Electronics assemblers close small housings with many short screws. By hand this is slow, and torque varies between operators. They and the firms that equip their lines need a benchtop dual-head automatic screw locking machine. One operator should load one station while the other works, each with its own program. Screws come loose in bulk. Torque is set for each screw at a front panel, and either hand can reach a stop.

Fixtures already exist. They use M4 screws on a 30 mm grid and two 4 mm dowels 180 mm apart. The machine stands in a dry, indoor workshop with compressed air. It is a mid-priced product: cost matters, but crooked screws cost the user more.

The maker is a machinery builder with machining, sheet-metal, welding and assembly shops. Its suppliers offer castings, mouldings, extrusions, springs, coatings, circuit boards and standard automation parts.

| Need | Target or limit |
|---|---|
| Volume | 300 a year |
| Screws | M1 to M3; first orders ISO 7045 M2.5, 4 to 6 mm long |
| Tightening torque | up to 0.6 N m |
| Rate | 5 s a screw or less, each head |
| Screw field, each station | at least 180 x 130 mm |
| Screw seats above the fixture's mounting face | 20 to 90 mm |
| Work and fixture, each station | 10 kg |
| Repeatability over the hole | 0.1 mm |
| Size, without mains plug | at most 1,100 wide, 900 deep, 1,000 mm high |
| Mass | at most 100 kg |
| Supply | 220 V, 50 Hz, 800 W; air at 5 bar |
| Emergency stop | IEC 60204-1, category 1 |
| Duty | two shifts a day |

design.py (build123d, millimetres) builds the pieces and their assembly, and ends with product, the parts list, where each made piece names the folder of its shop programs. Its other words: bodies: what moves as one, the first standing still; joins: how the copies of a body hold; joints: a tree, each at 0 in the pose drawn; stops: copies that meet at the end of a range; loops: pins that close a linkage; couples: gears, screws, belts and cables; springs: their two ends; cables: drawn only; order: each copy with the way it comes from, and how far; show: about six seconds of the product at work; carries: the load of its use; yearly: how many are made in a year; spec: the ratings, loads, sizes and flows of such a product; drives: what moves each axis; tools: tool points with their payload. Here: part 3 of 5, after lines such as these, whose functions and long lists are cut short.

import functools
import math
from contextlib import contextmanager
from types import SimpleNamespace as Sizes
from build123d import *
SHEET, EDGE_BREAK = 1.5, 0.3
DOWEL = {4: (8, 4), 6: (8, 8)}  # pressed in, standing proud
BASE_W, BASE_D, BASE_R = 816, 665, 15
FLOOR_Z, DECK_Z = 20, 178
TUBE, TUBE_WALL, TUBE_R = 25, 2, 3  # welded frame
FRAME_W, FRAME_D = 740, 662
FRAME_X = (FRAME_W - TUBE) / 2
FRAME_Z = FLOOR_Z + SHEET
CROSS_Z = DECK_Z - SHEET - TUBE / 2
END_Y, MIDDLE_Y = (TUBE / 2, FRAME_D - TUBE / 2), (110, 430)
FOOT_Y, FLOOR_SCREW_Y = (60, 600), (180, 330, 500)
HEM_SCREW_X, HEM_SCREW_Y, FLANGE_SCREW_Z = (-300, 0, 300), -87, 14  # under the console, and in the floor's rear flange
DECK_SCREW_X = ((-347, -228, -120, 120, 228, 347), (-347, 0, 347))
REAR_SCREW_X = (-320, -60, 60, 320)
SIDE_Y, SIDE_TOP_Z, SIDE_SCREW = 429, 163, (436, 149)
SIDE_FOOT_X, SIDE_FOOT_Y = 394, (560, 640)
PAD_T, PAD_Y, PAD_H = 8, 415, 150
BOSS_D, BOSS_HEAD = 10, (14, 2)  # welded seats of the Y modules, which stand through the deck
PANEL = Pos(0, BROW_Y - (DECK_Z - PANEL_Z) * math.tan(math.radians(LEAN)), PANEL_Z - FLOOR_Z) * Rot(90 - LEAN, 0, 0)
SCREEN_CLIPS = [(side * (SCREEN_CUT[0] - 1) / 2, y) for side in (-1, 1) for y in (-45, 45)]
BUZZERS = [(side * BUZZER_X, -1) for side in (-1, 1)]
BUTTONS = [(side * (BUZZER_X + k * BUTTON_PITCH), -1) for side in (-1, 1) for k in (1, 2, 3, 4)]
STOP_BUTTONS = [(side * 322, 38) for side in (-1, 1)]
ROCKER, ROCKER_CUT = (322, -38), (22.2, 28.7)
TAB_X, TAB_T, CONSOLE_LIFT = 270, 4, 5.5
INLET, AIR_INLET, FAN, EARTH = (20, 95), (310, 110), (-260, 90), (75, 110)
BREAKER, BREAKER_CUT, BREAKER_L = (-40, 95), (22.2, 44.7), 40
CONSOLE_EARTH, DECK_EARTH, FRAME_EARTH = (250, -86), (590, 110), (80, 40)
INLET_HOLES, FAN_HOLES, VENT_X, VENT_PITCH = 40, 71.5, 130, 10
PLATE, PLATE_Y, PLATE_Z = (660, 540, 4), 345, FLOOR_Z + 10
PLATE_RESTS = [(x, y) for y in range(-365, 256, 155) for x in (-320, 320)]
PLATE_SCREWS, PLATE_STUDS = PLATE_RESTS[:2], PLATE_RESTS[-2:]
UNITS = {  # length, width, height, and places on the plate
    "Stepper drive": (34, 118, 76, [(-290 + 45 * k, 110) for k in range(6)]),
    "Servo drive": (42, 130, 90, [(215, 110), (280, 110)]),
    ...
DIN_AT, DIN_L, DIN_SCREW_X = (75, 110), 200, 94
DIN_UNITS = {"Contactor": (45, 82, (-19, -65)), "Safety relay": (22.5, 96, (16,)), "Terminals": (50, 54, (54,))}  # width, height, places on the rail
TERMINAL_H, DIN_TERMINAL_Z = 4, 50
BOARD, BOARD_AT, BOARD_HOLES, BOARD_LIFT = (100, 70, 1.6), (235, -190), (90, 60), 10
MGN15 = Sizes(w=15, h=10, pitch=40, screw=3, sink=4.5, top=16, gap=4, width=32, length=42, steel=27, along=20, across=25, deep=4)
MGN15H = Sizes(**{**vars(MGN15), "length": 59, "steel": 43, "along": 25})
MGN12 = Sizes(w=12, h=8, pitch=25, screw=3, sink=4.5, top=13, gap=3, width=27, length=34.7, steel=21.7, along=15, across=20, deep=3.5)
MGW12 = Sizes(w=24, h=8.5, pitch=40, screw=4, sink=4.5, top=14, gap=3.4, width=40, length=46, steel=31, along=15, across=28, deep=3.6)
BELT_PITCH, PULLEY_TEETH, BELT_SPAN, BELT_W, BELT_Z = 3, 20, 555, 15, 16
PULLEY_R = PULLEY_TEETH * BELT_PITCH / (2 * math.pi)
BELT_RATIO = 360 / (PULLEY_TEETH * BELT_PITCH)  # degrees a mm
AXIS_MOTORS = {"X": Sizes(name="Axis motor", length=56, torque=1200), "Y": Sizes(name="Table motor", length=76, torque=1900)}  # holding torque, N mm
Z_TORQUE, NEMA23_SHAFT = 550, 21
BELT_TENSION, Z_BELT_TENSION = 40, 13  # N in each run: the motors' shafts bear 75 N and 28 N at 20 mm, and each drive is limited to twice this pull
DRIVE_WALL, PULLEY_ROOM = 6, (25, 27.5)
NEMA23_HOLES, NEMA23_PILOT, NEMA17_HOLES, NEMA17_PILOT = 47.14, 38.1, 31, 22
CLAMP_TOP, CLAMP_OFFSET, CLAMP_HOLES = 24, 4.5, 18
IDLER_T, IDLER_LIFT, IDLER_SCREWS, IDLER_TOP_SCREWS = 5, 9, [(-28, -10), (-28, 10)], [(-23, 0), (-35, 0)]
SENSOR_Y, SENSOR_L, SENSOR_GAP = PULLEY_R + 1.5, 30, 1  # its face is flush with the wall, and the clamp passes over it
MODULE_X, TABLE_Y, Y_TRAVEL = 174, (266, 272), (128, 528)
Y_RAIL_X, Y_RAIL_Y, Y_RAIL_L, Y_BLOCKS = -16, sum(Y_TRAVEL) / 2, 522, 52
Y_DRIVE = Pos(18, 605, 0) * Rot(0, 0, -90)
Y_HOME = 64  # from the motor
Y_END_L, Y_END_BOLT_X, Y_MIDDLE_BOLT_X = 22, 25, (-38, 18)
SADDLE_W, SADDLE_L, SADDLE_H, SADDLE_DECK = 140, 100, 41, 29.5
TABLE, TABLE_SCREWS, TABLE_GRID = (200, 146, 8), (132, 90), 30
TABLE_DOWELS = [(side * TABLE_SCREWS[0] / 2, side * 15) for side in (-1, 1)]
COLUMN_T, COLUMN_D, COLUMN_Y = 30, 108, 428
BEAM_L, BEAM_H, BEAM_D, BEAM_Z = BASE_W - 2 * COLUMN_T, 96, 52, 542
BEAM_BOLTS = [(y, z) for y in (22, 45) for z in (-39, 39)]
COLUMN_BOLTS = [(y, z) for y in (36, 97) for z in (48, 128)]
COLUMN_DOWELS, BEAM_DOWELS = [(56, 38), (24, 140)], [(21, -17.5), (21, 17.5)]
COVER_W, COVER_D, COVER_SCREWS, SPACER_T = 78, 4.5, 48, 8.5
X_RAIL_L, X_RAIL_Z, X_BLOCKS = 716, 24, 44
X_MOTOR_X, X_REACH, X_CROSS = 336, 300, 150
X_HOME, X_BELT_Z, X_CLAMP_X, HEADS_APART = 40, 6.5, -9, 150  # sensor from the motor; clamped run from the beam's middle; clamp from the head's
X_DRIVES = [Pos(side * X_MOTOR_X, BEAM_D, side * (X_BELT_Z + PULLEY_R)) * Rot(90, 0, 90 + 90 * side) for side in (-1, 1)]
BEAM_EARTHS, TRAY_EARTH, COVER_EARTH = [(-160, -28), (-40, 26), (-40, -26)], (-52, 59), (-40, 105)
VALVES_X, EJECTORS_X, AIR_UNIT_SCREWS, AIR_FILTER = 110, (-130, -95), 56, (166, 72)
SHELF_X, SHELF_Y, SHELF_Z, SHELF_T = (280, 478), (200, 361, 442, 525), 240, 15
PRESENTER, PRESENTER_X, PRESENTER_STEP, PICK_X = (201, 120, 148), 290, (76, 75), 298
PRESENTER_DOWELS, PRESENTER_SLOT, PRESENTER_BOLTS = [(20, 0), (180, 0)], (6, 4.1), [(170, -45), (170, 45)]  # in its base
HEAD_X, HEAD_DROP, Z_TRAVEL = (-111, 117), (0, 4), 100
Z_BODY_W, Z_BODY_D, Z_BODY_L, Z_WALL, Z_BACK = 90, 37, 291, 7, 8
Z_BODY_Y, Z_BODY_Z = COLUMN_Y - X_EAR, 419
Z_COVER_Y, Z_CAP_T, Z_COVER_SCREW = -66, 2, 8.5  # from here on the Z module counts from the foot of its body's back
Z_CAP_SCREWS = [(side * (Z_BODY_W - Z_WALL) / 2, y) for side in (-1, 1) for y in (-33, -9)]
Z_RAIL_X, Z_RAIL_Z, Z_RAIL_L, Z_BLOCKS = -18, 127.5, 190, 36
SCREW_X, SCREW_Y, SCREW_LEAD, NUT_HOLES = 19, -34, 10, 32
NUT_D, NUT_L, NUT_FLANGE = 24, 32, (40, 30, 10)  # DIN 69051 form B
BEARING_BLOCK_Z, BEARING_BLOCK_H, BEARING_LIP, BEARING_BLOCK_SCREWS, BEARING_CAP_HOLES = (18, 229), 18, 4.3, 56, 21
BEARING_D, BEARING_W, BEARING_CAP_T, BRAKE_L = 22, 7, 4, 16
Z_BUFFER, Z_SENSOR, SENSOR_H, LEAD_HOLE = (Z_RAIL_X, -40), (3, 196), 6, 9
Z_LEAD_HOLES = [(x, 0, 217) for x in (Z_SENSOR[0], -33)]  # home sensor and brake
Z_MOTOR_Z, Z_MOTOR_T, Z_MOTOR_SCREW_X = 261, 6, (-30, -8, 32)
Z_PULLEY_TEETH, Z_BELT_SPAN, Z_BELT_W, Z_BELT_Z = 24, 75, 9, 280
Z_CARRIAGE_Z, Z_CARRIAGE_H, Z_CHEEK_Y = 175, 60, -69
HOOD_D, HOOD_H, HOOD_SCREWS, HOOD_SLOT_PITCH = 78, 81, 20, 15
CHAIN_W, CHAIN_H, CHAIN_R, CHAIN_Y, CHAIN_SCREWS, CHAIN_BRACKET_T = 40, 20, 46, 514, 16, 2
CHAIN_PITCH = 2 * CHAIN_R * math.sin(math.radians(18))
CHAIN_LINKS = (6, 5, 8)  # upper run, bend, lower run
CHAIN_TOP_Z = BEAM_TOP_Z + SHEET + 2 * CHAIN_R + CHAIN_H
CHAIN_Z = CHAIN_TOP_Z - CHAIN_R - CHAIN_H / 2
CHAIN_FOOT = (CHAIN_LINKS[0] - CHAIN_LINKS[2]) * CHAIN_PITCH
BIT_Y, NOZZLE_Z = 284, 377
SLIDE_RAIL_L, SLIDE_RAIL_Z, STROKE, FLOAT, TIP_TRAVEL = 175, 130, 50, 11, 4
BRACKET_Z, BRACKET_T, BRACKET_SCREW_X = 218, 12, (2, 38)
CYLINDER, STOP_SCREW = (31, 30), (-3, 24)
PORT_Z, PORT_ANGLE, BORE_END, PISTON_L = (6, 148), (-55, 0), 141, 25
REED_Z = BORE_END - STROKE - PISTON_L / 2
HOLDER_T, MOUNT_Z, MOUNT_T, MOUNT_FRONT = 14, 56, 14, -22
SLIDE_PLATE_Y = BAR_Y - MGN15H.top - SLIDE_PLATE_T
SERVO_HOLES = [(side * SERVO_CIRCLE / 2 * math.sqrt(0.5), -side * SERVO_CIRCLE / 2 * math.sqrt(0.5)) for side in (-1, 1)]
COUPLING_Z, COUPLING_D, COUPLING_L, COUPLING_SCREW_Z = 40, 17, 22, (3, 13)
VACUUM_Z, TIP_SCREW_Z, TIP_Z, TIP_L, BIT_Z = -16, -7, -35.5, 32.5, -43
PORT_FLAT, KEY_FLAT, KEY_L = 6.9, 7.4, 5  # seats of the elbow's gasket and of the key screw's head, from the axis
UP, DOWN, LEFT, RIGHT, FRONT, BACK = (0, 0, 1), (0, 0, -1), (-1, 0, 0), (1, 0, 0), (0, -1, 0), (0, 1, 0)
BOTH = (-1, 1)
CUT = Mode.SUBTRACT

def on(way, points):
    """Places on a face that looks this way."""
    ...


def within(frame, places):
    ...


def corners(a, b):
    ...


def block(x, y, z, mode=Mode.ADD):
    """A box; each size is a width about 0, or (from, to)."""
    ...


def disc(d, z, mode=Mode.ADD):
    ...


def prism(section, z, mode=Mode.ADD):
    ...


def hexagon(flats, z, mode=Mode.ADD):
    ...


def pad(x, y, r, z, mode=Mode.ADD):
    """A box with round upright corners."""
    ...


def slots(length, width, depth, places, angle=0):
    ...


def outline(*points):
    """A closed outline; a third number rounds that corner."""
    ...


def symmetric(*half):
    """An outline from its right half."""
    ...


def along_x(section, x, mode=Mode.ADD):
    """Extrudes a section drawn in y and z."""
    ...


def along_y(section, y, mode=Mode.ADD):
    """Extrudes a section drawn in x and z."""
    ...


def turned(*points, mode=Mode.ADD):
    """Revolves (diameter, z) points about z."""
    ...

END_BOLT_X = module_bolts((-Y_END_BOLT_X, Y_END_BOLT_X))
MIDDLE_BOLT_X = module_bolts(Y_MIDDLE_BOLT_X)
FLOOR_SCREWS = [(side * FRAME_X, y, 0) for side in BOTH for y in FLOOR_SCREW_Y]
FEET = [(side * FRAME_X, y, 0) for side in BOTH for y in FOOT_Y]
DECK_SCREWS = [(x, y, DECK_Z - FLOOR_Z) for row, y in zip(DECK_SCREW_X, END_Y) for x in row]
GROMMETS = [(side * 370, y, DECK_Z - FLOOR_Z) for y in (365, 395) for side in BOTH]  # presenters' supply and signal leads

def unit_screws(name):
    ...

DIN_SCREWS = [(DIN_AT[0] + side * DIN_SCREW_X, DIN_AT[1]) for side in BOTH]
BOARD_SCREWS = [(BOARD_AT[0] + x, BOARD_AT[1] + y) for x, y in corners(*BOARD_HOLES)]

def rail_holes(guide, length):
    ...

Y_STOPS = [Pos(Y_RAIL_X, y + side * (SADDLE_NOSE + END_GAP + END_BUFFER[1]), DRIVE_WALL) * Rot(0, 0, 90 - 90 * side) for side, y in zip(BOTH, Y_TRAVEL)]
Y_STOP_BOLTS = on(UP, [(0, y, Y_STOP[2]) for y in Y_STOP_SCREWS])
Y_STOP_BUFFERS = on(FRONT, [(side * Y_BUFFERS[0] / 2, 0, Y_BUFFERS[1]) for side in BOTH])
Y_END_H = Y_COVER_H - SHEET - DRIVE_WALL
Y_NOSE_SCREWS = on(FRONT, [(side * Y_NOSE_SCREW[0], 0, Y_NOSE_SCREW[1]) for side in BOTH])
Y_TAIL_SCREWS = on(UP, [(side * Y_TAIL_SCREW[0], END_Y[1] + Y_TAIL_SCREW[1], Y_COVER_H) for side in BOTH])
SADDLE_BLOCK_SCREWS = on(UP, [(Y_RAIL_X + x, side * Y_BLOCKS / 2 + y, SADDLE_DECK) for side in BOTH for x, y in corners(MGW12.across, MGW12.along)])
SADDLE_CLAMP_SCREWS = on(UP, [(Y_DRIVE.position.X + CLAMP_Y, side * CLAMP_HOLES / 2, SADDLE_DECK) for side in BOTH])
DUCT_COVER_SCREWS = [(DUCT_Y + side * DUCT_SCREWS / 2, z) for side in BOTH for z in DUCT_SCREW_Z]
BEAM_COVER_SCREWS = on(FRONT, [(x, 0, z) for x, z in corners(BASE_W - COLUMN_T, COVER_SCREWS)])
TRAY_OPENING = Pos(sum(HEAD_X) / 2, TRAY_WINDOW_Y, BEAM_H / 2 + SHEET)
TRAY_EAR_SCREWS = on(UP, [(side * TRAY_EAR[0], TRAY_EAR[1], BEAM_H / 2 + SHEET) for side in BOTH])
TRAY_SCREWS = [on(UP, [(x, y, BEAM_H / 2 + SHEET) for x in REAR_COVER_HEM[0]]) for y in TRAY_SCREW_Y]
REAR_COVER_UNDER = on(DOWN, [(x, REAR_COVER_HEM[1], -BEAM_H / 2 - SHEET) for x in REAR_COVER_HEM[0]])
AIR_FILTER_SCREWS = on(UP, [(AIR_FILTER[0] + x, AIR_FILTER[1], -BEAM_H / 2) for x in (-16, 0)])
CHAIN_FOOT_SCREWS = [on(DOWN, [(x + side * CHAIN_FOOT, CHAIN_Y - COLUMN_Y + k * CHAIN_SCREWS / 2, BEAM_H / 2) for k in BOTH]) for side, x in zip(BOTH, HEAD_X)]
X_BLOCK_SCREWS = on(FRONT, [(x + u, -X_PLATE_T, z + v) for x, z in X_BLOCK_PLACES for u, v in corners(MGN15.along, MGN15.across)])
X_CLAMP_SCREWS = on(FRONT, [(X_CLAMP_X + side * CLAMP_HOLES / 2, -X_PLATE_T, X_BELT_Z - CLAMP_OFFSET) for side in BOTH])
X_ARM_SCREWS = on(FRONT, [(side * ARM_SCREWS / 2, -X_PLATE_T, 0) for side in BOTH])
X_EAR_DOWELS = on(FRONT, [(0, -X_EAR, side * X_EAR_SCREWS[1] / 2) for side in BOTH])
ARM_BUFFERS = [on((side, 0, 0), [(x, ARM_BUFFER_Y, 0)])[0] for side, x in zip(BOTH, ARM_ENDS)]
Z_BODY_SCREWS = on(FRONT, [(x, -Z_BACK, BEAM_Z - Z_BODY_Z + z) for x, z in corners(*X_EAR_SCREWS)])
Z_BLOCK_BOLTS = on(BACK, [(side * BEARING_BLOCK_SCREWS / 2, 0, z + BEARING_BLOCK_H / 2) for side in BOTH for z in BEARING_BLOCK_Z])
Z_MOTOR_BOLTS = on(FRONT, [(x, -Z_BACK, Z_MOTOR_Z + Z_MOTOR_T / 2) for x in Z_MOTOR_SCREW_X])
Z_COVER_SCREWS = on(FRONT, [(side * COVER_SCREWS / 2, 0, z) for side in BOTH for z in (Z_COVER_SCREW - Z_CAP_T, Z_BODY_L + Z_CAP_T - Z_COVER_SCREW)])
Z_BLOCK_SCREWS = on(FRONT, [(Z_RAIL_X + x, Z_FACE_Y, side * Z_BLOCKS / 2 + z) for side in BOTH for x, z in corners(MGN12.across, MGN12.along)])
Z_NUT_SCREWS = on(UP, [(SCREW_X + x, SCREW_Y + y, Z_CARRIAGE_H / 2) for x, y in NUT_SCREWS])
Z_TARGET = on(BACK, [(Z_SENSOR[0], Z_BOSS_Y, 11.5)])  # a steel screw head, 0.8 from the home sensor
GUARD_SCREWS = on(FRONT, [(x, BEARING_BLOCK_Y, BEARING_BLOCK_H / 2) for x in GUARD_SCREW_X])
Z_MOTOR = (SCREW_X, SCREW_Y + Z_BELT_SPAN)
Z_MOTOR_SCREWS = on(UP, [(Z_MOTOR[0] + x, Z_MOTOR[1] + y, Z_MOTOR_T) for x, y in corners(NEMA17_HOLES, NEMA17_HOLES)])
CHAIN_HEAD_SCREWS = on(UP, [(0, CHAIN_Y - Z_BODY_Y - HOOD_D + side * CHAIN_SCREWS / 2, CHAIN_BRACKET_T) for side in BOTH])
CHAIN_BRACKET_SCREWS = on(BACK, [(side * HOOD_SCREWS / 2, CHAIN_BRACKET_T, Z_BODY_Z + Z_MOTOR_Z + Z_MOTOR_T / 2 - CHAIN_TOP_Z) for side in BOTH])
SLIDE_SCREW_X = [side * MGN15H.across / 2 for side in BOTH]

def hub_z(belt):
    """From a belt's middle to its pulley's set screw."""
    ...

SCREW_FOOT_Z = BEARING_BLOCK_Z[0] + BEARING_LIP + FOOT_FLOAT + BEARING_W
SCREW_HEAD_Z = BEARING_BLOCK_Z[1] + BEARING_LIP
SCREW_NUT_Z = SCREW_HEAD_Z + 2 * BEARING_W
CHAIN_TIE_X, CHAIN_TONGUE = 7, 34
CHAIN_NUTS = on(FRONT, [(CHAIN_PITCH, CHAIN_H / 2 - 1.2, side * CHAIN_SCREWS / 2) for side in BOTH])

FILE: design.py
def make_screen_clip():
    with BuildPart() as clip:
        block(12, (-4, 3.5), (-8, -5))
        block(12, (0.5, 3.5), (-5, -SHEET))
    return clip.part


def make_push_button():
    with BuildPart() as button:
        turned((0, -32), (16, -32), (16, -16), (19, -16), (19, 0), (22, 0), (22, 0.8), (18, 2), (16, 2), (16, 1), (15.4, 1), (15.4, 2), (0, 2))
    return button.part


def make_buzzer():
    with BuildPart() as buzzer:
        turned((0, -40), (20, -40), (20, -18), (22, -18), (22, 0), (29, 0), (29, 5), (27, 5), (27, 12, 2), (0, 12))
        with PolarLocations(5, 4):
            block(5, 1.5, (11, 12), CUT)
    return buzzer.part


def make_stop_body():
    with BuildPart() as body:
        turned((0, -42), (21, -42), (21, -16), (22, -16), (22, 0), (36, 0), (36, 9, 2), (26, 12), (0, 12))
    return body.part


def make_stop_head():
    with BuildPart() as head:
        turned((0, 12), (24, 12), (24, 16), (39, 16), (39, 26, 3), (0, 28))
        with PolarLocations(20, 18):
            disc(2.4, (16, 28), CUT)
    return head.part


def make_rocker_body():
    width, height = ROCKER_CUT
    with BuildPart() as body:
        pad(26, 32, 1, (0, 2))
        block(width - 0.2, height - 0.2, (-22, 0))
        along_x(symmetric((height / 2 - 0.1, -9), (height / 2 + 0.5, -SHEET)), 10)  # snap wings
        block(19, 24, (-2, 2), CUT)
    return body.part


def make_rocker():
    with BuildPart() as key:
        along_x(outline((-12, -2), (12, -2), (12, 2.5), (0, 3), (-12, 6.5)), 19)
    return key.part


def make_breaker():
    width, height = BREAKER_CUT
    with BuildPart() as body:
        pad(width + 4, height + 5, 1, (0, 2))
        block(width - 0.2, height - 0.2, (-BREAKER_L, 0))
        along_x(symmetric((height / 2 - 0.1, -9), (height / 2 + 0.5, -SHEET)), 10)  # snap wings
        along_x(outline((-14, 2), (14, 2), (14, 3), (0, 3.5), (-14, 7)), 17)
    return body.part


def make_mains_inlet():
    with BuildPart() as inlet:
        prism(symmetric((15, -11.5, 3), (25, -3, 3), (25, 3, 3), (15, 11.5, 3)), (0, 3))
        pad(27.2, 19.8, 2, (-22, 0))
        pad(24, 16.5, 2, (-14, 3), CUT)
        with Locations((-7, -2), (0, 2), (7, -2)):
            block(2, 4, (-14, 0))
        with GridLocations(INLET_HOLES, 0, 2, 1):
            disc(3.4, (0, 3), CUT)
    return inlet.part


def make_earth_tag():
    with BuildPart() as tag:
        disc(9, (0, 0.8))
        block((-9, -3), 4, (0, 0.8))
        block((-15, -9), 4, (0, 4))
        disc(4.3, (0, 0.8), CUT)
    return tag.part


def make_fan():
    with BuildPart() as fan:
        pad(80, 80, 4, (-25, 0))
        disc(76, (-25, 0), CUT)
        disc(32, (-23, 0))
        with PolarLocations(27, 4, 45):
            block(24, 3, (-3, 0))
        with Locations(*[Rot(0, 0, k * 360 / 7) * Pos(25, 0, -14) * Rot(40, 0, 0) for k in range(7)]):
            block(22, 18, 1.2)
        with Locations(*corners(FAN_HOLES, FAN_HOLES)):
            disc(4.4, (-25, 0), CUT)
    return fan.part


def cased_unit(name):
    """A drive, supply or controller: case, vents, two terminal strips and two mounting ears."""
    length, width, height, _ = UNITS[name]
    with BuildPart() as unit:
        block(length, width, (0, height))
        pad(20, width + 24, 3, (0, 3))
        with GridLocations(0, 8, 1, int(width / 20)):
            block(length - 12, 3, (height - 1.5, height), CUT)
        for side in BOTH:
            block(length - 8, (side * (width / 2 - 12), side * (width / 2 - 2)), (height, height + TERMINAL_H))
        with GridLocations(0, width + 12, 1, 2):
            disc(4.5, (0, 3), CUT)
    return unit.part


def make_din_rail():
    with BuildPart() as rail:  # EN 60715, 35 x 7.5
        along_x(symmetric((13.5, 0), (13.5, 6.5), (17.5, 6.5), (17.5, 7.5), (12.5, 7.5), (12.5, 1)), DIN_L)
        with GridLocations(2 * DIN_SCREW_X, 0, 2, 1):
            disc(4.5, (0, 1), CUT)
    return rail.part


def din_unit(name):
    width, height, _ = DIN_UNITS[name]
    with BuildPart() as unit:
        along_x(symmetric((17.5, 7.5), (17.5, 6.5), (17, 6.5), (17.8, 3), (40, 3), (40, DIN_TERMINAL_Z), (22, DIN_TERMINAL_Z), (22, height)), width)
    return unit.part


# ---------------------------------------------------------------- screw presenter: x from its nose to its back
PRESENTER_BASE, LID, PLUG, SIGNAL_OUTLET = 8, (104, 157), (-36, 30), (-44, 4)
CASE_SCREWS = [(88, 140), (177, 140), (195, 107), (195, 38), (35, 68), (7, 42)]


def make_presenter_case():
    (length, width, height), (step, deck) = PRESENTER, PRESENTER_STEP
    with BuildPart() as case:
        along_y(outline((0, PRESENTER_BASE), (length, PRESENTER_BASE), (length, height, 5), (step, height, 5), (step, deck, 4), (0, deck, 5)), width)
        along_y(outline((1, PRESENTER_BASE), (length - 1, PRESENTER_BASE), (length - 1, height - 1, 4), (step + 1, height - 1, 4), (step + 1, deck - 1, 5), (1, deck - 1, 4)), width - 2, CUT)
        block(LID, width, (height - 3, height), CUT)
        block((0, step + 2), 24, (38, deck + 14), CUT)  # opening for rail and escapement
        with Locations(*on(FRONT, [(94, -width / 2, 69)])):  # rail lock
            disc(3.5, (-1, 0), CUT)
        for side in BOTH:  # seams of the side covers
            for x in (0, length):
                block((x - 0.3, x + 0.3), (side * (width / 2 - 1.4), side * (width / 2 - 1)), (PRESENTER_BASE, height), CUT)
    return case.part


def make_presenter_base():
    length, width, _ = PRESENTER
    with BuildPart() as base:
        block((0, length), width, (0, PRESENTER_BASE))
        with Locations(PRESENTER_DOWELS[0], *PRESENTER_BOLTS):  # the dowel under the nose fixes the pick-up point
            disc(4, (0, PRESENTER_BASE - 1), CUT)
        slots(*PRESENTER_SLOT, PRESENTER_BASE - 1, on(DOWN, PRESENTER_DOWELS[1:]))  # ordered with the fixing holes
    return base.part


def make_presenter_lid():
    _, width, height = PRESENTER
    with BuildPart() as lid:
        block(LID, width, (height - 3, height + 0.5))
        with Locations((LID[1] - 12, 18 - width / 2)):
            disc(14, (height - 3, height + 1), CUT)
    return lid.part


def make_presenter_fittings():
    """Pick-up sensor, power switch, supply plug and the outlet of the screw-ready lead."""
    (length, _, height), deck = PRESENTER, PRESENTER_STEP[1]
    with BuildPart() as fittings:
        for side in BOTH:
            block((1, 15), (side * 13, side * 32), (deck, deck + 6))
        with Locations((179, -30)):
            pad(15, 21, 1, (height, height + 2))
        along_x(outline((-37, height + 2), (-23, height + 2), (-23, height + 6)), (174, 184))
        with Locations(*on(RIGHT, [(length, PLUG[0], PLUG[1])])):
            disc(11, (0, 14))
        with Locations((length + 9, PLUG[0])):
            disc(7, (PLUG[1] - 18, PLUG[1]))
        with Locations(*on(RIGHT, [(length, *SIGNAL_OUTLET)])):
            disc(7, (0, 2))
    return fittings.part


def make_presenter_track():
    """Rail blades, hold-down, index disc and their stand; in the case, scoop drum, brush, motors and vibrator."""
    step, deck = PRESENTER_STEP
    pick = PICK_X - PRESENTER_X
    with BuildPart() as track:
        block((2, 32), 22, (PRESENTER_BASE, deck - 2))  # index motor's stand
        block((2, 5), 8, (50, deck - 4), CUT)
        with Locations(*on(LEFT, [(2, y, z) for y in (-7.5, 7.5) for z in (47, 65)])):
            disc(4, (0, 1.5))
        with Locations((pick + 9, 0)):
            disc(23, (deck - 2, deck + 2))
            with PolarLocations(10, 4):
                block(5, 2.7, (deck - 2, deck + 2), CUT)
        block((30, 165), 8, (deck - 14, deck + 2))  # rail
        block((30, 165), 2.7, (deck - 10, deck + 2), CUT)
        block((38, step - 2), 18, (deck + 5, deck + 7))  # hold-down
        for side in BOTH:
            block((44, 66), (side * 4, side * 9), (deck - 6, deck + 19))
            block((30, 37), (side * 4, side * 11), (deck - 6, deck + 11))
        block((44, 66), 18, (deck + 17, deck + 19))
        with Locations((50, 0), (60, 0)):
            disc(5.5, (deck + 19, deck + 22))
        with Locations(*on(BACK, [(55, 0, deck + 12)])):  # the hold-down's clamp screw
            disc(5.5, 22)
        for x in (60, 100):  # leaf springs
            block((x, x + 1), 20, (PRESENTER_BASE, deck - 14))
        with Locations(*on(BACK, [(80, 0, deck - 25)])):  # vibrator
            disc(24, 36)
        block((2, 180), 100, (PRESENTER_BASE, PRESENTER_BASE + 1))
        block((176, 180), 100, (PRESENTER_BASE, 100))  # drum's bulkhead
        with Locations(*on(RIGHT, [(176, 0, 80)])):
            disc(108, (-36, 0))
            disc(104, (-36, -6), CUT)
            disc(25, (4, 22))
        block((84, 87), (30, 36), (PRESENTER_BASE, 110))  # brush on its arm
        block((84, 87), (-6, 36), (104, 110))
        block((87, 100), 10, (deck + 5, 110))
    return track.part


def make_presenter_screws():
    width = PRESENTER[1]
    heads = [p for way in (FRONT, BACK) for p in on(way, [(x, way[1] * width / 2, z) for x, z in CASE_SCREWS])]
    heads += on(RIGHT, [(PRESENTER[0], -40, 19)])
    with BuildPart() as screws:
        with Locations(*heads):
            disc(6, (0, 1))
            hexagon(2.5, (0.3, 1), CUT)
        with Locations(*on(LEFT, [(0, k * 24, 27) for k in (-1, 0, 1)])):  # speed, vibration and timer
            disc(10, (0, 1))
            block(1.5, 7, (0.3, 1), CUT)
    return screws.part


def make_presenter_display():
    with BuildPart() as display:
        with Locations(*on(LEFT, [(PRESENTER_STEP[0], -33, 120)])):
            pad(44, 35, 2, (0, 1))
            block(28, (-13, 2), (0.5, 1), CUT)
            with Locations(*[(k * 10, 10) for k in (-1.5, -0.5, 0.5, 1.5)]):
                disc(6, (1, 1.6))
    return display.part


# ---------------------------------------------------------------- order of assembly
PLACES, BODIES, ORDER, PIECES = {}, {"frame": []}, [[]], {}
JOINS, JOINTS, COUPLES, DRIVES, STOPS, SPRINGS, LOOPS, TOOLS = [], [], [], [], [], [], [], []
# Set screws, and all screws on what turns or travels, go in with thread locker; it is not listed as a join
SCREW_STANDARD = {"Cap": "ISO4762", "Button": "ISO7380", "Set": "ISO4026"}


def rounded(vector):
    return [round(v, 3) + 0.0 for v in vector]


def point(frame, *at):
    return rounded((frame * Pos(*at)).position)


def facing(frame, way=UP):
    return rounded((frame * Pos(way)).position - frame.position)


def copy(name, place, body="frame"):
    PLACES.setdefault(name, []).append(place)
    BODIES.setdefault(body, []).append(f"{name}-{len(PLACES[name])}")
    return BODIES[body][-1]


def step(copies, way, travel=60):
    ORDER[-1].append({"put": list(copies), "from": list(way), "travel": travel})
    return list(copies)


def fit(name, place, way, body="frame", travel=60):
    return step([copy(name, place, body)], way, travel)[0]


def fit_all(name, places, body="frame", travel=40, way=UP):
    """All copies come in along the first one's axis."""
    return step([copy(name, place, body) for place in places], facing(places[0], way), travel)


def screws(kind, d, length, places, body="frame", sink=0.0, reach=15):
    name = f"{kind} screw M{d}x{length}"
    PIECES[name] = {"bought": f"{SCREW_STANDARD[kind]} M{d}x{length}", "finish": "stainless steel" if kind == "Cap" else "blackened steel"}
    return fit_all(name, [place * Pos(0, 0, -sink) for place in places], body, length + reach)


def join(how, first, *others):
    JOINS.extend([other, first, how] for other in others)


def clinch(sheet, size, places, body="frame"):
    join("press", sheet, *fit_all(f"Clinch nut M{size}", places, body, 8))


def dowels(holder, d, places, body="frame"):
    join("press", holder, *fit_all(f"Dowel {d}x{sum(DOWEL[d])}", [place * Pos(0, 0, -DOWEL[d][0]) for place in places], body, 20))


def rivet(tube, size, places):
    join("press", tube, *fit_all(f"Rivet nut M{size}", places, travel=25))  # pulled up with rivet-nut tongs


@contextmanager
def aside(name, way, travel, lift=0):
    """What is built inside this block goes in as one group; with lift it is let down so far at the end."""
    ORDER.append([])
    yield
    steps = ORDER.pop()
    ORDER[-1].append({"group": name, "steps": steps})
    if lift:
        ORDER[-1].append({"put": ["@" + name], "path": [[0, 0, lift], [v * travel for v in way]]})
    else:
        step(["@" + name], way, travel)


def joint(name, kind, parent, body, at, axis, **more):
    JOINTS.append({"name": name, "type": kind, "on": parent, "moves": body, "at": list(at), "axis": list(axis), **more})


BASE = Pos(0, 0, FLOOR_Z)
CONSOLE = BASE * PANEL
ELECTRICS = Pos(0, PLATE_Y, PLATE_Z + PLATE[2])
BEAM = Pos(0, COLUMN_Y, BEAM_Z)
MODULES = [Pos(side * MODULE_X, 0, DECK_Z - SHEET + BOSS_HEAD[1]) for side in BOTH]
Z_MODULES = [Pos(x, Z_BODY_Y, Z_BODY_Z) for x in HEAD_X]
CHAIN_BRACKETS = [Pos(x, Z_BODY_Y + HOOD_D, CHAIN_TOP_Z) for x in HEAD_X]
SLIDES = [Pos(x, BIT_Y, NOZZLE_Z - drop) for x, drop in zip(HEAD_X, HEAD_DROP)]
BARRELS = [slide * Pos(*CYLINDER, BRACKET_Z + BRACKET_T) * Rot(0, 0, angle) for slide, angle in zip(SLIDES, PORT_ANGLE)]
THROTTLES = [[barrel * on(RIGHT, [(9.5, 0, z)])[0] * Rot(0, 0, turn) for z, turn in zip(PORT_Z, turns)] for barrel, turns in zip(BARRELS, ((0, 180), (0, -90)))]

REED_SWITCHES = [[slide * Pos(*CYLINDER, BRACKET_Z + BRACKET_T + REED_Z + z) * Rot(0, 0, turn) for z, turn in ((0, -10), (STROKE, 35))] for slide in SLIDES]
NOZZLES = [slide * Rot(0, 0, 90 - 90 * side) for slide, side in zip(SLIDES, BOTH)]
VACUUM_ELBOWS = [nozzle * on(RIGHT, [(PORT_FLAT, 0, VACUUM_Z)])[0] * Rot(0, 0, turn) for nozzle, turn in zip(NOZZLES, (-50, 50))]
PRESENTERS = [Pos(side * PRESENTER_X, BIT_Y, SHELF_Z) * Rot(0, 0, 90 - 90 * side) for side in BOTH]
HAND = {-1: "Left", 1: "Right"}


def on_rear(*points):
    return on(BACK, [(x, FRAME_D + SHEET, z) for x, z in points])


CONSOLE_STUDS = on(FRONT, [(side * TAB_X, 0, CROSS_Z) for side in BOTH])
EARTH_TAGS = {  # on bare metal, masked from the powder
    "inlet": on(FRONT, [(EARTH[0], FRAME_D, EARTH[1])])[0],
    "terminals": on(FRONT, [(EARTH[0], FRAME_D - 4.5, EARTH[1])])[0] * Rot(0, 0, 180),
    "frame": on(LEFT, [(FRAME_W / 2, COLUMN_Y + FRAME_EARTH[0], FRAME_Z + FRAME_EARTH[1])])[0],
    "deck": on(LEFT, [(BASE_W / 2 - SHEET, *DECK_EARTH)])[0],
    "console": Pos(*CONSOLE_EARTH, FRAME_Z + SHEET) * Rot(0, 0, -90),
    **{f"beam {n}": BEAM * on(BACK, [(x, BEAM_D, z)])[0] for n, (x, z) in enumerate(BEAM_EARTHS, 1)},
    "tray": BEAM * on(DOWN, [(*TRAY_EARTH, BEAM_H / 2)])[0],
    "rear cover": BEAM * Pos(*COVER_EARTH, -BEAM_H / 2),
}


def fit_earth_tag(place):
    """Returns where its nut or screw bears."""
    fit_all("Earth tag", [place], travel=14)
    fit_all("Toothed washer", [place * Pos(0, 0, 0.8)], travel=14)
    return place * Pos(0, 0, 1.3)


def fit_earth_stud(sheet, *names):
    join("press", sheet, *fit_all("Earth stud", [EARTH_TAGS[names[0]] * Pos(0, 0, -SHEET)], way=DOWN))
    for name in names:
        fit_all("Nut M4", [fit_earth_tag(EARTH_TAGS[name])], travel=14)


def build_frame():
    posts = {}
    rows = sorted(END_Y + MIDDLE_Y)
    front = fit("Front tube", Pos(0, rows[0], CROSS_Z), UP)
    rails, pads = {}, {}
    for side in BOTH:  # MIG fillet welds
        x = side * FRAME_X
        posts[side] = [fit("Frame post", Pos(x, rows[0], FRAME_Z + TUBE), DOWN)]
        rails[side] = fit("Frame rail", Pos(x, 0, FRAME_Z + TUBE / 2), DOWN)
        posts[side] += fit_all("Frame post", [Pos(x, y, FRAME_Z + TUBE) for y in rows[1:]], travel=140)
        join("weld", rails[side], *posts[side])
    tubes = [front, *fit_all("Middle tube", [Pos(0, y, CROSS_Z) for y in MIDDLE_Y]), fit("Rear tube", Pos(0, rows[-1], CROSS_Z), UP)]
    for tube, *pair in zip(tubes, posts[-1], posts[1]):
        join("weld", tube, *pair)
    for side in BOTH:
        pads[side] = fit(f"{HAND[side]} column pad", Pos(side * (FRAME_W + PAD_T) / 2, COLUMN_Y, FRAME_Z), (side, 0, 0))
        join("weld", pads[side], rails[side], posts[side][2])
    for tube, y, row in zip(tubes, rows, (END_BOLT_X, MIDDLE_BOLT_X, MIDDLE_BOLT_X, END_BOLT_X)):
        join("weld", tube, *fit_all("Module boss", on(UP, [(x, y, DECK_Z - SHEET) for x in row])))
    for side in BOTH:  # the welded frame is now machined, and coated with its seats masked
        dowels(pads[side], 6, on((side, 0, 0), [(side * BEAM_L / 2, COLUMN_Y + y, FRAME_Z + z) for y, z in COLUMN_DOWELS]))
    for tube, y, row in zip((front, tubes[-1]), END_Y, DECK_SCREW_X):
        rivet(tube, 4, on(UP, [(x, y, DECK_Z - SHEET) for x in row]))
    rivet(front, 4, CONSOLE_STUDS)
    rivet(tubes[-1], 4, on(BACK, [(x, FRAME_D, CROSS_Z) for x in REAR_SCREW_X]))
    for side in BOTH:
        for size, row in ((4, FLOOR_SCREW_Y), (8, FOOT_Y)):
            rivet(rails[side], size, on(DOWN, [(side * FRAME_X, y, FRAME_Z) for y in row]))
    fit_all("Console stud", [place * Pos(0, 0, TAB_T + 0.2) for place in CONSOLE_STUDS])
    screws("Button", 4, 8, [fit_earth_tag(EARTH_TAGS["frame"])])
    with aside("floor", DOWN, 160):
        floor = fit("Floor", BASE, UP)
        clinch(floor, 3, on(UP, [(side * SIDE_FOOT_X, y, FRAME_Z) for side in BOTH for y in SIDE_FOOT_Y]))
        clinch(floor, 3, on(FRONT, [(x, FRAME_D - SHEET, FLOOR_Z + FLANGE_SCREW_Z) for x in HEM_SCREW_X]))
        join("press", floor, *fit_all("Standoff M4", [Pos(x, PLATE_Y + y, FLOOR_Z) for x, y in PLATE_RESTS], way=DOWN))
        fit_all("Console stud", [Pos(x, PLATE_Y + y, PLATE_Z + TAB_T + 0.2) for x, y in PLATE_STUDS])
    screws("Button", 4, 10, within(BASE, on(DOWN, FLOOR_SCREWS)))
    fit_all("Foot", within(BASE, on(DOWN, FEET)), travel=60)
    with aside("deck", UP, 180):
        fit_earth_stud(fit("Deck", BASE, UP), "deck")
    screws("Button", 4, 10, within(BASE, on(UP, DECK_SCREWS)))
    fit_all("Grommet", within(BASE, on(UP, GROMMETS)))


def build_electrics():
    with aside("electrical plate", FRONT, 720):  # wired on the bench; all that leaves it ends in a keyed plug
        plate = fit("Electrical plate", Pos(0, PLATE_Y, PLATE_Z), UP)
        join("press", plate, *fit_all("Standoff M3", [Pos(x, PLATE_Y + y, PLATE_Z) for x, y in BOARD_SCREWS], way=DOWN))
        for name, (*_, places) in UNITS.items():
            fit_all(name, within(ELECTRICS, on(UP, places)), travel=120)
            screws("Button", 4, 8, within(ELECTRICS, on(UP, unit_screws(name))), sink=-3)
        rail = fit("DIN rail", ELECTRICS * Pos(DIN_AT), UP, travel=120)
        screws("Button", 4, 6, within(ELECTRICS, on(UP, DIN_SCREWS)), sink=-1)
        for name, (*_, places) in DIN_UNITS.items():
            join("snap", rail, *fit_all(name, [ELECTRICS * Pos(DIN_AT) * Pos(x, 0) for x in places], travel=120))
        board = Pos(0, PLATE_Y, PLATE_Z + BOARD_LIFT)
        fit("Output board", board * Pos(BOARD_AT), UP, travel=120)
        screws("Button", 3, 6, within(board, on(UP, BOARD_SCREWS)), sink=-BOARD[2])
    screws("Button", 4, 10, within(ELECTRICS, on(UP, PLATE_SCREWS)))


def panel_nuts(size, places):
    fit_all(f"Panel nut M{size}", [place * Pos(0, 0, -SHEET) * Rot(180, 0, 0) for place in places], travel=50)


def build_console():
    out = facing(PANEL)
    with aside("console", FRONT, 120, CONSOLE_LIFT):  # with its three screws out it unhooks, and opens the base from the front
        hood = fit("Console hood", BASE, UP)
        join("weld", hood, *fit_all("Console tab", [Pos(side * TAB_X, 0, CROSS_Z) for side in BOTH], way=BACK))
        face = fit("Console face", BASE, FRONT)
        join("weld", hood, face)  # TIG, ground flush
        clinch(face, 3, on(UP, [(x, HEM_SCREW_Y, FRAME_Z + SHEET) for x in HEM_SCREW_X]))
        fit_earth_stud(face, "console")
        panel, screen = step([copy(name, CONSOLE) for name in ("Touch panel", "Screen")], out)
        join("glue", panel, screen)  # as sold
        for x, y in SCREEN_CLIPS:
            place = CONSOLE * Pos(x, y) * Rot(0, 0, -math.copysign(90, x))
            join("clamp", panel, fit("Screen clip", place, facing(place, BACK), travel=10))
        fit_all("Push button", within(CONSOLE, on(UP, BUTTONS)), travel=60)
        fit_all("Buzzer", within(CONSOLE, on(UP, BUZZERS)), travel=60)
        for place in within(CONSOLE, on(UP, STOP_BUTTONS)):
            step([copy(name, place) for name in ("Stop button", "Stop head")], out)
        panel_nuts(19, within(CONSOLE, on(UP, BUTTONS)))
        panel_nuts(22, within(CONSOLE, on(UP, BUZZERS + STOP_BUTTONS)))
        join("snap", face, step([copy(name, CONSOLE * Pos(ROCKER)) for name in ("Mains switch", "Rocker")], out)[0])
    screws("Button", 3, 5, on(DOWN, [(x, HEM_SCREW_Y, FLOOR_Z) for x in HEM_SCREW_X]))


def close_base():
    with aside("rear panel", BACK, 80):
        panel = fit("Rear panel", Pos(0, FRAME_D, FRAME_Z), BACK)
        clinch(panel, 3, on(FRONT, [(INLET[0] + side * INLET_HOLES / 2, FRAME_D, INLET[1]) for side in BOTH]))
        fit_earth_stud(panel, "inlet", "terminals")
        join("snap", panel, *fit_all("Breaker", on_rear(BREAKER), travel=60))
        fit_all("Mains inlet", on_rear(INLET))
        screws("Button", 3, 6, on_rear(*[(INLET[0] + side * INLET_HOLES / 2, INLET[1]) for side in BOTH]), sink=-3)
        fit_all("Air inlet", on_rear(AIR_INLET))
        panel_nuts(14, on_rear(AIR_INLET))
        fit("Fan", on_rear(FAN)[0] * Pos(0, 0, -SHEET), FRONT)
        holes = on_rear(*[(FAN[0] + x, FAN[1] + z) for x, z in corners(FAN_HOLES, FAN_HOLES)])
        screws("Cap", 4, 35, holes)
        fit_all("Lock nut M4", [hole * Pos(0, 0, -SHEET - 25) * Rot(180, 0, 0) for hole in holes])
    screws("Button", 4, 10, on_rear(*[(x, CROSS_Z) for x in REAR_SCREW_X]))
    screws("Button", 3, 5, on_rear(*[(x, FLOOR_Z + FLANGE_SCREW_Z) for x in HEM_SCREW_X]))


def fit_guide(name, guide, length, place, screw, body, blocks, shift, parts=("block",)):
    """A rail with its blocks, given as (distance along the rail, body); they are pushed by shift to reach the screws under them."""
    rail = copy(f"{name} rail", place, body)
    riders = [copy(f"{name} {word}", place * Pos(x, 0), rider) for x, rider in blocks for word in parts]
    step([rail, *riders], facing(place))
    for hidden in (False, True):
        holes = [x for x in rail_holes(guide, length) if any(abs(x - at) < guide.length / 2 + guide.screw for at, _ in blocks) == hidden]
        screws("Cap", guide.screw, screw, [place * Pos(x, 0, guide.h) for x in holes], body, guide.sink)
    ORDER[-1][-1]["aside"] = {rider: facing(place, (shift, 0, 0)) for rider in riders}


def stepper_rating(pull, tension, gain=1):
    """From the belt's pull at holding torque: a stepper gives a third of it at full speed, and half below 600 rpm."""
    return {"rated": int(gain * pull / 3), "peak": int(gain * min(pull / 2, 2 * tension))}


def fit_belt_drive(axis, drive, home, reach, body):
    """Motor, pulley, idler, belt, home sensor and the clamp, which stands at reach from the motor."""
    inside, outside, rotor, wheel = facing(drive), facing(drive, DOWN), f"{axis} rotor", f"{axis} idler"
    lane, idler = drive * Pos(0, 0, BELT_Z), drive * Pos(BELT_SPAN, 0)
    stepper = AXIS_MOTORS[axis[0]]
    fit("Barrel sensor", drive * Pos(home, SENSOR_Y, DRIVE_WALL), outside)
    fit("Sensor nut", drive * Pos(home, SENSOR_Y, -4), outside)
    with aside(f"{axis} motor", outside, 60):
        motor = step([copy(stepper.name, drive), copy(f"{stepper.name} shaft", drive, rotor)], outside)
        driver = fit("Drive pulley", lane, inside, rotor)
        screws("Set", 3, 4, within(lane, on(BACK, [(0, 7.5, 0)])), rotor)
    screws("Cap", 4, 10, within(drive, on(DOWN, corners(NEMA23_HOLES, NEMA23_HOLES))), sink=-5)
    with aside(f"{axis} tensioner", outside, 60):
        fit("Idler plate", idler, outside)
        fit("Idler spacer", idler, inside)
        _, follower = step([copy("Idler bearings", idler * Pos(0, 0, IDLER_LIFT)), copy("Idler", idler * Pos(0, 0, BELT_Z), wheel)], inside)
        fit_all("Idler screw", [idler * Pos(0, 0, 2 * BELT_Z - IDLER_LIFT)], travel=45)
    if axis.startswith("X"):
        screws("Button", 4, 10, within(idler, on(DOWN, IDLER_SCREWS)), sink=-IDLER_T)
    else:
        screws("Button", 4, 10, within(idler, on(UP, IDLER_TOP_SCREWS)), sink=-DRIVE_WALL)
    clamp = fit("Belt clamp", drive * Pos(reach, PULLEY_R, CLAMP_TOP), inside, body)
    belt = copy("Axis belt", lane)
    ORDER[-1].append({"put": [belt], "in_place": "threaded"})
    joint(rotor, "hinge", "frame", rotor, point(lane, 0, 0), inside)
    joint(wheel, "hinge", "frame", wheel, point(lane, BELT_SPAN, 0), inside)
    COUPLES.append({"follows": rotor, "drive": axis, "ratio": BELT_RATIO * (1 if axis != "X1" else -1), "between": [driver, clamp], "belt": belt})
    COUPLES.append({"follows": wheel, "drive": rotor, "between": [follower, driver], "belt": belt})
    DRIVES.append({"joint": axis, "by": motor, **stepper_rating(stepper.torque / PULLEY_R, BELT_TENSION), "speed": 800})


def build_y_module(k):
    module, axis, body, y = MODULES[k], f"Y{k + 1}", f"table {k + 1}", TABLE_Y[k]
    saddle = module * Pos(0, y)
    with aside(f"{axis} module", UP, 120):
        fit("Y body", module, UP)
        blocks = [(y - Y_RAIL_Y + side * Y_BLOCKS / 2, body) for side in BOTH]
        fit_guide("Y", MGW12, Y_RAIL_L, module * Pos(Y_RAIL_X, Y_RAIL_Y, DRIVE_WALL) * Rot(0, 0, 90), 10, "frame", blocks, 120)
        for end, stop in zip(("front", "rear"), within(module, Y_STOPS)):
            with aside(f"{axis} {end} stop", UP, 40):
                fit("Y stop block", stop, UP)
                fit_all("End buffer", within(stop, Y_STOP_BUFFERS))
            screws("Cap", 5, 20, within(stop, Y_STOP_BOLTS), sink=7.8)
        fit_belt_drive(axis, module * Y_DRIVE, Y_HOME, Y_DRIVE.position.Y - y, body)
        dowels(fit("Saddle", saddle, UP, body), 4, [saddle * Pos(*p, SADDLE_H) for p in TABLE_DOWELS], body)
        screws("Cap", 3, 8, within(saddle, SADDLE_BLOCK_SCREWS), body, 4.5)
        screws("Cap", 3, 10, within(saddle, SADDLE_CLAMP_SCREWS), body, 3.5)
    screws("Cap", 4, 12, within(module, on(UP, [(x, v, DRIVE_WALL) for x in Y_MIDDLE_BOLT_X for v in MIDDLE_Y])), sink=4)  # clocked square to the pads
    fit_all("Y end block", [module * Pos(0, v, DRIVE_WALL) for v in END_Y])
    screws("Cap", 4, 35, [module * Pos(side * Y_END_BOLT_X, v, DRIVE_WALL + Y_END_H) for side in BOTH for v in END_Y], sink=6)
    fit("Y cover", module, UP)
    screws("Button", 4, 8, within(module, Y_NOSE_SCREWS))
    screws("Button", 3, 8, within(module, Y_TAIL_SCREWS))
    top = saddle * Pos(0, 0, SADDLE_H + TABLE[2])
    table = fit("Table", top, UP, body)
    screws("Cap", 4, 12, within(top, on(UP, corners(*TABLE_SCREWS))), body, 4.5)
    joint(axis, "slide", "frame", body, point(saddle, Y_RAIL_X, 0, DRIVE_WALL + MGW12.top), BACK, range=[v - y for v in Y_TRAVEL])
    TOOLS.append({"on": table, "at": point(top, 0, 0), "payload_kg": 10})


def fit_column(side):
    foot, out = Pos(side * BEAM_L / 2, COLUMN_Y, FRAME_Z), (side, 0, 0)
    fit(f"{HAND[side]} column", foot, out)
    screws("Cap", 8, 30, within(foot, on(out, [(side * COLUMN_T, y, z) for y, z in COLUMN_BOLTS])), sink=9)
    fit(f"{HAND[side]} side cover", Pos(side * BASE_W / 2, SIDE_Y, FLOOR_Z), out)
    screws("Button", 3, 8, on(out, [(side * (BASE_W / 2 + SHEET), *SIDE_SCREW)]))
    screws("Button", 3, 5, on(DOWN, [(side * SIDE_FOOT_X, y, FLOOR_Z - SHEET) for y in SIDE_FOOT_Y]))
    fit("Column cover", foot * Pos(-side * SHEET / 2, 0), (-side, 0, 0))
    screws("Button", 3, 8, within(foot, on((-side, 0, 0), [(-side * SHEET, y, z) for y, z in DUCT_COVER_SCREWS])))


def bolt_beam(side):
    screws("Cap", 5, 35, within(BEAM, on((side, 0, 0), [(side * BASE_W / 2, y, z) for y, z in BEAM_BOLTS])), sink=5.5)


def build_gantry():
    fit_column(-1)
    with aside("beam", RIGHT, 60):  # onto the left column by its dowels; the right column then goes onto pad and beam at once
        beam = fit("Beam", BEAM, UP)
        for k, (side, x) in enumerate(zip(BOTH, HEAD_X)):
            dowels(beam, 4, within(BEAM, on((side, 0, 0), [(side * BEAM_L / 2, y, z) for y, z in BEAM_DOWELS])))
            fit_belt_drive(f"X{k + 1}", BEAM * X_DRIVES[k], X_HOME, X_MOTOR_X - side * x - X_CLAMP_X, f"X carriage {k + 1}")
        blocks = [(x + side * X_BLOCKS / 2, f"X carriage {k + 1}") for k, x in enumerate(HEAD_X) for side in BOTH]
        for place in within(BEAM, on(FRONT, [(0, MGN15.top, side * X_RAIL_Z) for side in BOTH])):
            fit_guide("X", MGN15, X_RAIL_L, place, 10, "frame", blocks, 100)
        for k, (side, x) in enumerate(zip(BOTH, HEAD_X)):
            body, carriage = f"X carriage {k + 1}", BEAM * Pos(x, 0) * Rot(0, 90 - 90 * side, 0)
            with aside(f"X{k + 1} belt arm", FRONT, 60):
                fit("Belt arm", carriage, FRONT, body)
                for place in within(carriage, ARM_BUFFERS):
                    fit_all("End buffer", [place], body)
            dowels(fit("X carriage", carriage, FRONT, body), 4, within(carriage, X_EAR_DOWELS), body)
            screws("Cap", 3, 6, within(carriage, X_BLOCK_SCREWS), body, 4.5)
            screws("Cap", 4, 10, within(carriage, X_ARM_SCREWS), body, 4.2)
            screws("Cap", 3, 40, within(carriage, X_CLAMP_SCREWS), body, 3.5)
            other = {f"X{2 - k}": -side * X_REACH - HEAD_X[1 - k]}  # the controller keeps the heads HEADS_APART
            joint(f"X{k + 1}", "slide", "frame", body, point(carriage, 0, 0), RIGHT, range=sorted((side * X_REACH - x, -side * X_CROSS - x)), after=other)
        fit_all("Valve manifold", within(BEAM, on(BACK, [(VALVES_X, BEAM_D, 0)])), travel=90)
        fit_all("Ejector", within(BEAM, on(BACK, [(x, BEAM_D, 0) for x in EJECTORS_X])), travel=90)
        screws("Cap", 4, 10, within(BEAM, on(BACK, [(x, BEAM_D + 5, side * AIR_UNIT_SCREWS / 2) for x in (VALVES_X, *EJECTORS_X) for side in BOTH])))
        for n in range(len(BEAM_EARTHS)):
            screws("Button", 4, 8, [fit_earth_tag(EARTH_TAGS[f"beam {n + 1}"])])
    bolt_beam(-1)
    fit_column(1)
    bolt_beam(1)
    fit_all("Cover spacer", within(BEAM, on(FRONT, [(side * (BASE_W - COLUMN_T) / 2, 0, 0) for side in BOTH])))
    cover = BEAM * Pos(0, -SPACER_T - COVER_D)
    fit("Beam cover", cover, FRONT)
    screws("Button", 4, 20, within(cover, BEAM_COVER_SCREWS))


def chain_angles(out):
    """The bend at each link's pivot while the head stands so much further out than drawn."""
    upper, bend, lower = CHAIN_LINKS
    middle, count = lower + bend // 2, bend
    for _ in range(30):
        headings = [min(max(0.5 + (i - middle) / count, 0), 1) * math.pi for i in range(sum(CHAIN_LINKS))]
        count += (2 * CHAIN_R / CHAIN_PITCH - sum(map(math.sin, headings))) * math.pi / 2
        middle += (lower - upper + out / CHAIN_PITCH - sum(map(math.cos, headings))) / 2
    return [round(math.degrees(b - a), 3) for a, b in zip([0, *headings], headings)]


def chain_links(k):
    """Body and place of each link, from the beam to the head."""
    place = Pos(HEAD_X[k] + BOTH[k] * CHAIN_FOOT, CHAIN_Y, CHAIN_Z - CHAIN_R) * Rot(0, 0, 180 - 180 * k) * Rot(-90, 0, 0)
    bodies = ["frame", *(f"chain {k + 1} link {i}" for i in range(1, sum(CHAIN_LINKS) - 1)), f"X carriage {k + 1}"]
    links = []
    for body, angle in zip(bodies, chain_angles(0)):
        links.append((body, place * Rot(0, 0, -angle)))
        place = links[-1][1] * Pos(CHAIN_PITCH, 0)
    return links


def fit_chain(k):
    links = chain_links(k)
    (_, foot), *middle, (carriage, head) = links
    ends = [("frame", foot * Pos(CHAIN_PITCH, 0) * Rot(0, 180, 0)), (carriage, head)]
    copies = step([*(copy("Chain end link", place, body) for body, place in ends),
                   *(copy(f"Chain {('inner', 'outer')[i % 2]} link", place, body) for i, (body, place) in enumerate(middle))], BACK)
    for link, (body, place), length, holes in zip(copies, ends, (5, 6), (within(BEAM, CHAIN_FOOT_SCREWS[k]), within(CHAIN_BRACKETS[k], CHAIN_HEAD_SCREWS))):
        fit_all("Nut M3", within(place, CHAIN_NUTS), body, 25)
        screws("Button", 3, length, holes, body)
        tie = copy("Bundle tie", place * Pos(CHAIN_PITCH + CHAIN_TIE_X, 0), body)  # strain relief for all that runs in the chain
        ORDER[-1].append({"put": [tie], "in_place": "tied"})
        join("tie", link, tie)
    for (parent, _), (body, place), angle in zip(links, middle, chain_angles(0)[1:]):
        joint(body, "hinge", parent, body, point(place, 0, 0), facing(place, DOWN), range=[-angle, 38 - angle], limp=True)
    LOOPS.append({"between": [middle[-1][0], carriage], "at": point(head, 0, 0), "axis": facing(head)})


def close_beam():
    with aside("chain tray", BACK, 110):
        tray = fit("Chain tray", BEAM, UP)
        fit_earth_stud(tray, "tray")
        fit("Edge strip", BEAM * TRAY_OPENING, UP)
    screws("Button", 4, 8, within(BEAM, TRAY_EAR_SCREWS))
    screws("Button", 3, 6, within(BEAM, TRAY_SCREWS[0]))
    for k in (0, 1):
        fit_chain(k)
    with aside("beam rear cover", BACK, 130):
        cover = fit("Beam rear cover", BEAM, BACK)
        clinch(cover, 3, [BEAM * place * Pos(0, 0, -2 * SHEET) * Rot(180, 0, 0) for place in TRAY_SCREWS[1]])
        fit_earth_stud(cover, "rear cover")
        fit("Air filter", BEAM * Pos(*AIR_FILTER, -BEAM_H / 2 - SHEET), DOWN)
        screws("Button", 3, 8, within(BEAM, AIR_FILTER_SCREWS))
    screws("Button", 3, 5, within(BEAM, TRAY_SCREWS[1]))
    screws("Button", 3, 6, within(BEAM, REAR_COVER_UNDER))


def fit_ball_screw(k):
    """The Z carriage with its screw, bearings and brake."""
    module, fixed, moving, rotor = Z_MODULES[k], f"X carriage {k + 1}", f"Z carriage {k + 1}", f"Z{k + 1} screw"
    carriage, axis = module * Pos(0, 0, Z_CARRIAGE_Z - HEAD_DROP[k]), module * Pos(SCREW_X, SCREW_Y) * Rot(0, 0, 180)
    low, high = BEARING_BLOCK_Z
    cap_holes = corners(BEARING_CAP_HOLES, BEARING_CAP_HOLES)
    with aside(f"Z{k + 1} screw unit", FRONT, 90):
        fit("Z carriage", carriage, UP, moving)
        pair = step([copy("Ball screw", axis, rotor), copy("Ball nut", carriage * Pos(SCREW_X, SCREW_Y, Z_CARRIAGE_H / 2), moving)], UP, 230)
        screws("Button", 4, 16, within(carriage, Z_NUT_SCREWS), moving, -NUT_FLANGE[2])
        screws("Button", 4, 6, within(carriage, Z_TARGET), moving)
        with aside(f"Z{k + 1} fixed bearing", UP, 90):
            fit("Bearing block", module * Pos(0, 0, high), UP, fixed)
            for z in (SCREW_HEAD_Z, SCREW_HEAD_Z + BEARING_W):
                step([copy("Thrust inner ring", axis * Pos(0, 0, z), rotor), copy("Thrust outer ring", axis * Pos(0, 0, z), fixed)], UP)
            fit("Bearing cap", axis * Pos(0, 0, SCREW_NUT_Z), UP, fixed)
            screws("Cap", 3, 8, within(axis * Pos(0, 0, SCREW_NUT_Z + BEARING_CAP_T), on(UP, cap_holes)), fixed)
            fit_all("Long buffer", within(module, on(DOWN, [(*Z_BUFFER, high)])), fixed)
        fit("Lock nut M8", axis * Pos(0, 0, SCREW_NUT_Z), UP, rotor)
        foot = axis * Pos(0, 0, SCREW_FOOT_Z - BEARING_W)
        inner, _ = step([copy("Foot inner ring", foot, rotor), copy("Foot outer ring", foot, fixed)], DOWN)
        join("press", pair[0], inner)
        fit("Bearing block", module * Pos(0, 0, low), DOWN, fixed)
        fit_all("Buffer", [module * Pos(*Z_BUFFER, low + BEARING_BLOCK_H)], fixed)
        _, hub = step([copy("Brake", axis * Pos(0, 0, low), fixed), copy("Brake hub", axis * Pos(0, 0, low), rotor)], DOWN)
        join("glue", pair[0], hub)  # on its flat, with retaining compound
        screws("Cap", 3, 16, within(axis * Pos(0, 0, low), on(DOWN, cap_holes)), fixed, -11)
    screws("Cap", 4, 12, within(module, Z_BLOCK_BOLTS), fixed, 4.5)
    screws("Cap", 3, 35, within(carriage, Z_BLOCK_SCREWS), moving, 5)
    joint(f"Z{k + 1}", "slide", fixed, moving, point(carriage, Z_RAIL_X, -Z_BACK - MGN12.top), UP, range=[HEAD_DROP[k] - Z_TRAVEL, HEAD_DROP[k]])
    joint(rotor, "hinge", fixed, rotor, point(axis, 0, 0, SCREW_HEAD_Z), UP)
    COUPLES.append({"follows": rotor, "drive": f"Z{k + 1}", "ratio": -360 / SCREW_LEAD, "between": pair, "unit": True})


def build_z_module(k):
    module, fixed, moving, screw, rotor = Z_MODULES[k], f"X carriage {k + 1}", f"Z carriage {k + 1}", f"Z{k + 1} screw", f"Z{k + 1} rotor"
    hub = on(BACK, [(0, 7, -hub_z(Z_BELT_W))])
    plate, top = module * Pos(0, 0, Z_MOTOR_Z), module * Pos(0, 0, Z_BODY_L + Z_CAP_T)
    join("press", fit("Z body", module, FRONT, fixed, 120), *fit_all("Lead grommet", within(module, on(BACK, Z_LEAD_HOLES)), fixed))
    screws("Cap", 4, 12, within(module, Z_BODY_SCREWS), fixed, 4.5)
    blocks = [(Z_CARRIAGE_Z - HEAD_DROP[k] - Z_RAIL_Z + side * Z_BLOCKS / 2, moving) for side in BOTH]
    fit_guide("Z", MGN12, Z_RAIL_L, module * Pos(Z_RAIL_X, -Z_BACK, Z_RAIL_Z) * Rot(90, 0, 90), 10, fixed, blocks, -80)
    sensor = module * Pos(Z_SENSOR[0], -Z_BACK, Z_SENSOR[1]) * Rot(90, 0, 90)
    fit("Home sensor", sensor, FRONT, fixed)
    screws("Button", 3, 10, [sensor], fixed, 2 - SENSOR_H)
    fit_ball_screw(k)
    with aside(f"Z{k + 1} motor", UP, 100):
        fit("Z motor plate", plate, BACK, fixed)
        motor = step([copy("Z motor", plate * Pos(Z_MOTOR), fixed), copy("Z motor shaft", plate * Pos(Z_MOTOR) * Rot(0, 0, -90), rotor)], DOWN)
        screws("Button", 3, 10, within(plate, Z_MOTOR_SCREWS), fixed)
    screws("Cap", 3, 12, within(module, Z_MOTOR_BOLTS), fixed, 3.5)
    wheels = []
    for at, turn, body in ((Z_MOTOR, -90, rotor), ((SCREW_X, SCREW_Y), 180, screw)):
        place = module * Pos(*at, Z_BELT_Z) * Rot(0, 0, turn)
        wheels.append(fit("Z pulley", place, UP, body))
        screws("Set", 3, 5, within(place, hub), body)
    belt = copy("Z belt", module * Pos(SCREW_X, SCREW_Y, Z_BELT_Z) * Rot(0, 0, 90), fixed)
    ORDER[-1].append({"put": [belt], "in_place": "wound"})
    guard = module * Pos(0, 0, BEARING_BLOCK_Z[1])
    fit("Pulley guard", guard, FRONT, fixed)
    screws("Button", 3, 6, within(guard, GUARD_SCREWS), fixed, -SHEET)
    fit("Motor hood", top, UP, fixed, 100)
    fit("Chain bracket", CHAIN_BRACKETS[k], UP, fixed)
    screws("Button", 3, 10, within(CHAIN_BRACKETS[k], CHAIN_BRACKET_SCREWS), fixed)
    for end, cap in (("top", module * Pos(0, 0, Z_BODY_L)), ("foot", module * Rot(0, 180, 0))):
        with aside(f"Z{k + 1} {end} cap", facing(cap), 30):
            nuts = on(BACK, [(side * COVER_SCREWS / 2, Z_COVER_Y + COVER_D + Z_CAP_T, Z_CAP_T - Z_COVER_SCREW) for side in BOTH])
            clinch(fit("Z cap", cap, UP, fixed), 4, within(cap, nuts), fixed)
        screws("Button", 3, 8, within(cap, on(UP, [(x, y, Z_CAP_T) for x, y in Z_CAP_SCREWS])), fixed)
    fit("Z cover", module * Pos(0, Z_COVER_Y), FRONT, fixed)
    screws("Button", 4, 10, within(module * Pos(0, Z_COVER_Y), Z_COVER_SCREWS), fixed)
    joint(rotor, "hinge", fixed, rotor, point(plate, *Z_MOTOR), UP)
    COUPLES.append({"follows": rotor, "drive": screw, "between": wheels, "belt": belt})
    rim = Z_PULLEY_TEETH * BELT_PITCH
    pull, gain = Z_TORQUE * 2 * math.pi / rim, 0.88 * rim / SCREW_LEAD
    DRIVES.append({"joint": f"Z{k + 1}", "by": motor, **stepper_rating(pull, Z_BELT_TENSION, gain), "speed": 250, "brake": True})

def fit_spindle(k):
    slide, body, rotor = SLIDES[k], f"driver {k + 1}", f"bit {k + 1}"
    mount, flange, coupling = slide * Pos(0, 0, MOUNT_Z), slide * Pos(0, 0, MOUNT_Z + MOUNT_T), slide * Pos(0, 0, COUPLING_Z)
    fit("Slide plate", mount * Pos(0, SLIDE_PLATE_Y), FRONT, body)
    screws("Cap", 3, 6, within(mount, on(FRONT, [(x, SLIDE_PLATE_Y, MOUNT_T / 2 + MGN15H.along) for x in SLIDE_SCREW_X])), body, 3.5)
    holder = fit("Spindle mount", mount, FRONT, body)
    screws("Cap", 3, 50, within(mount, on(FRONT, [(x, MOUNT_FRONT, MOUNT_T / 2) for x in SLIDE_SCREW_X])), body, 2.5)
    with aside(f"spindle {k + 1}", UP, 130):
        _, *motor = step([copy("Servo flange", flange, body), copy("Servo motor", flange * Rot(0, 0, 180 - 180 * k), body), copy("Servo shaft", flange * Rot(0, 180, 0), rotor)], UP)
        tie = fit("Cable tie", flange * Pos(0, 0, 69), UP, body)
        join("tie", motor[0], tie)
        fit("Coupling", coupling, DOWN, rotor)
        step([copy(name, coupling, rotor) for name in ("Bit chuck", "Bit")], DOWN)
        screws("Set", 4, 4, within(coupling, on(BACK, [(0, 7.5, z) for z in COUPLING_SCREW_Z])), rotor)
    screws("Cap", 4, 10, within(flange, on(UP, SERVO_HOLES)), body, -5)
    joint(f"spindle {k + 1}", "hinge", body, rotor, point(flange, 0, 0), DOWN)
    DRIVES.append({"joint": f"spindle {k + 1}", "by": motor, "rated": 0.32, "peak": 0.95, "speed": 18000})
    return holder
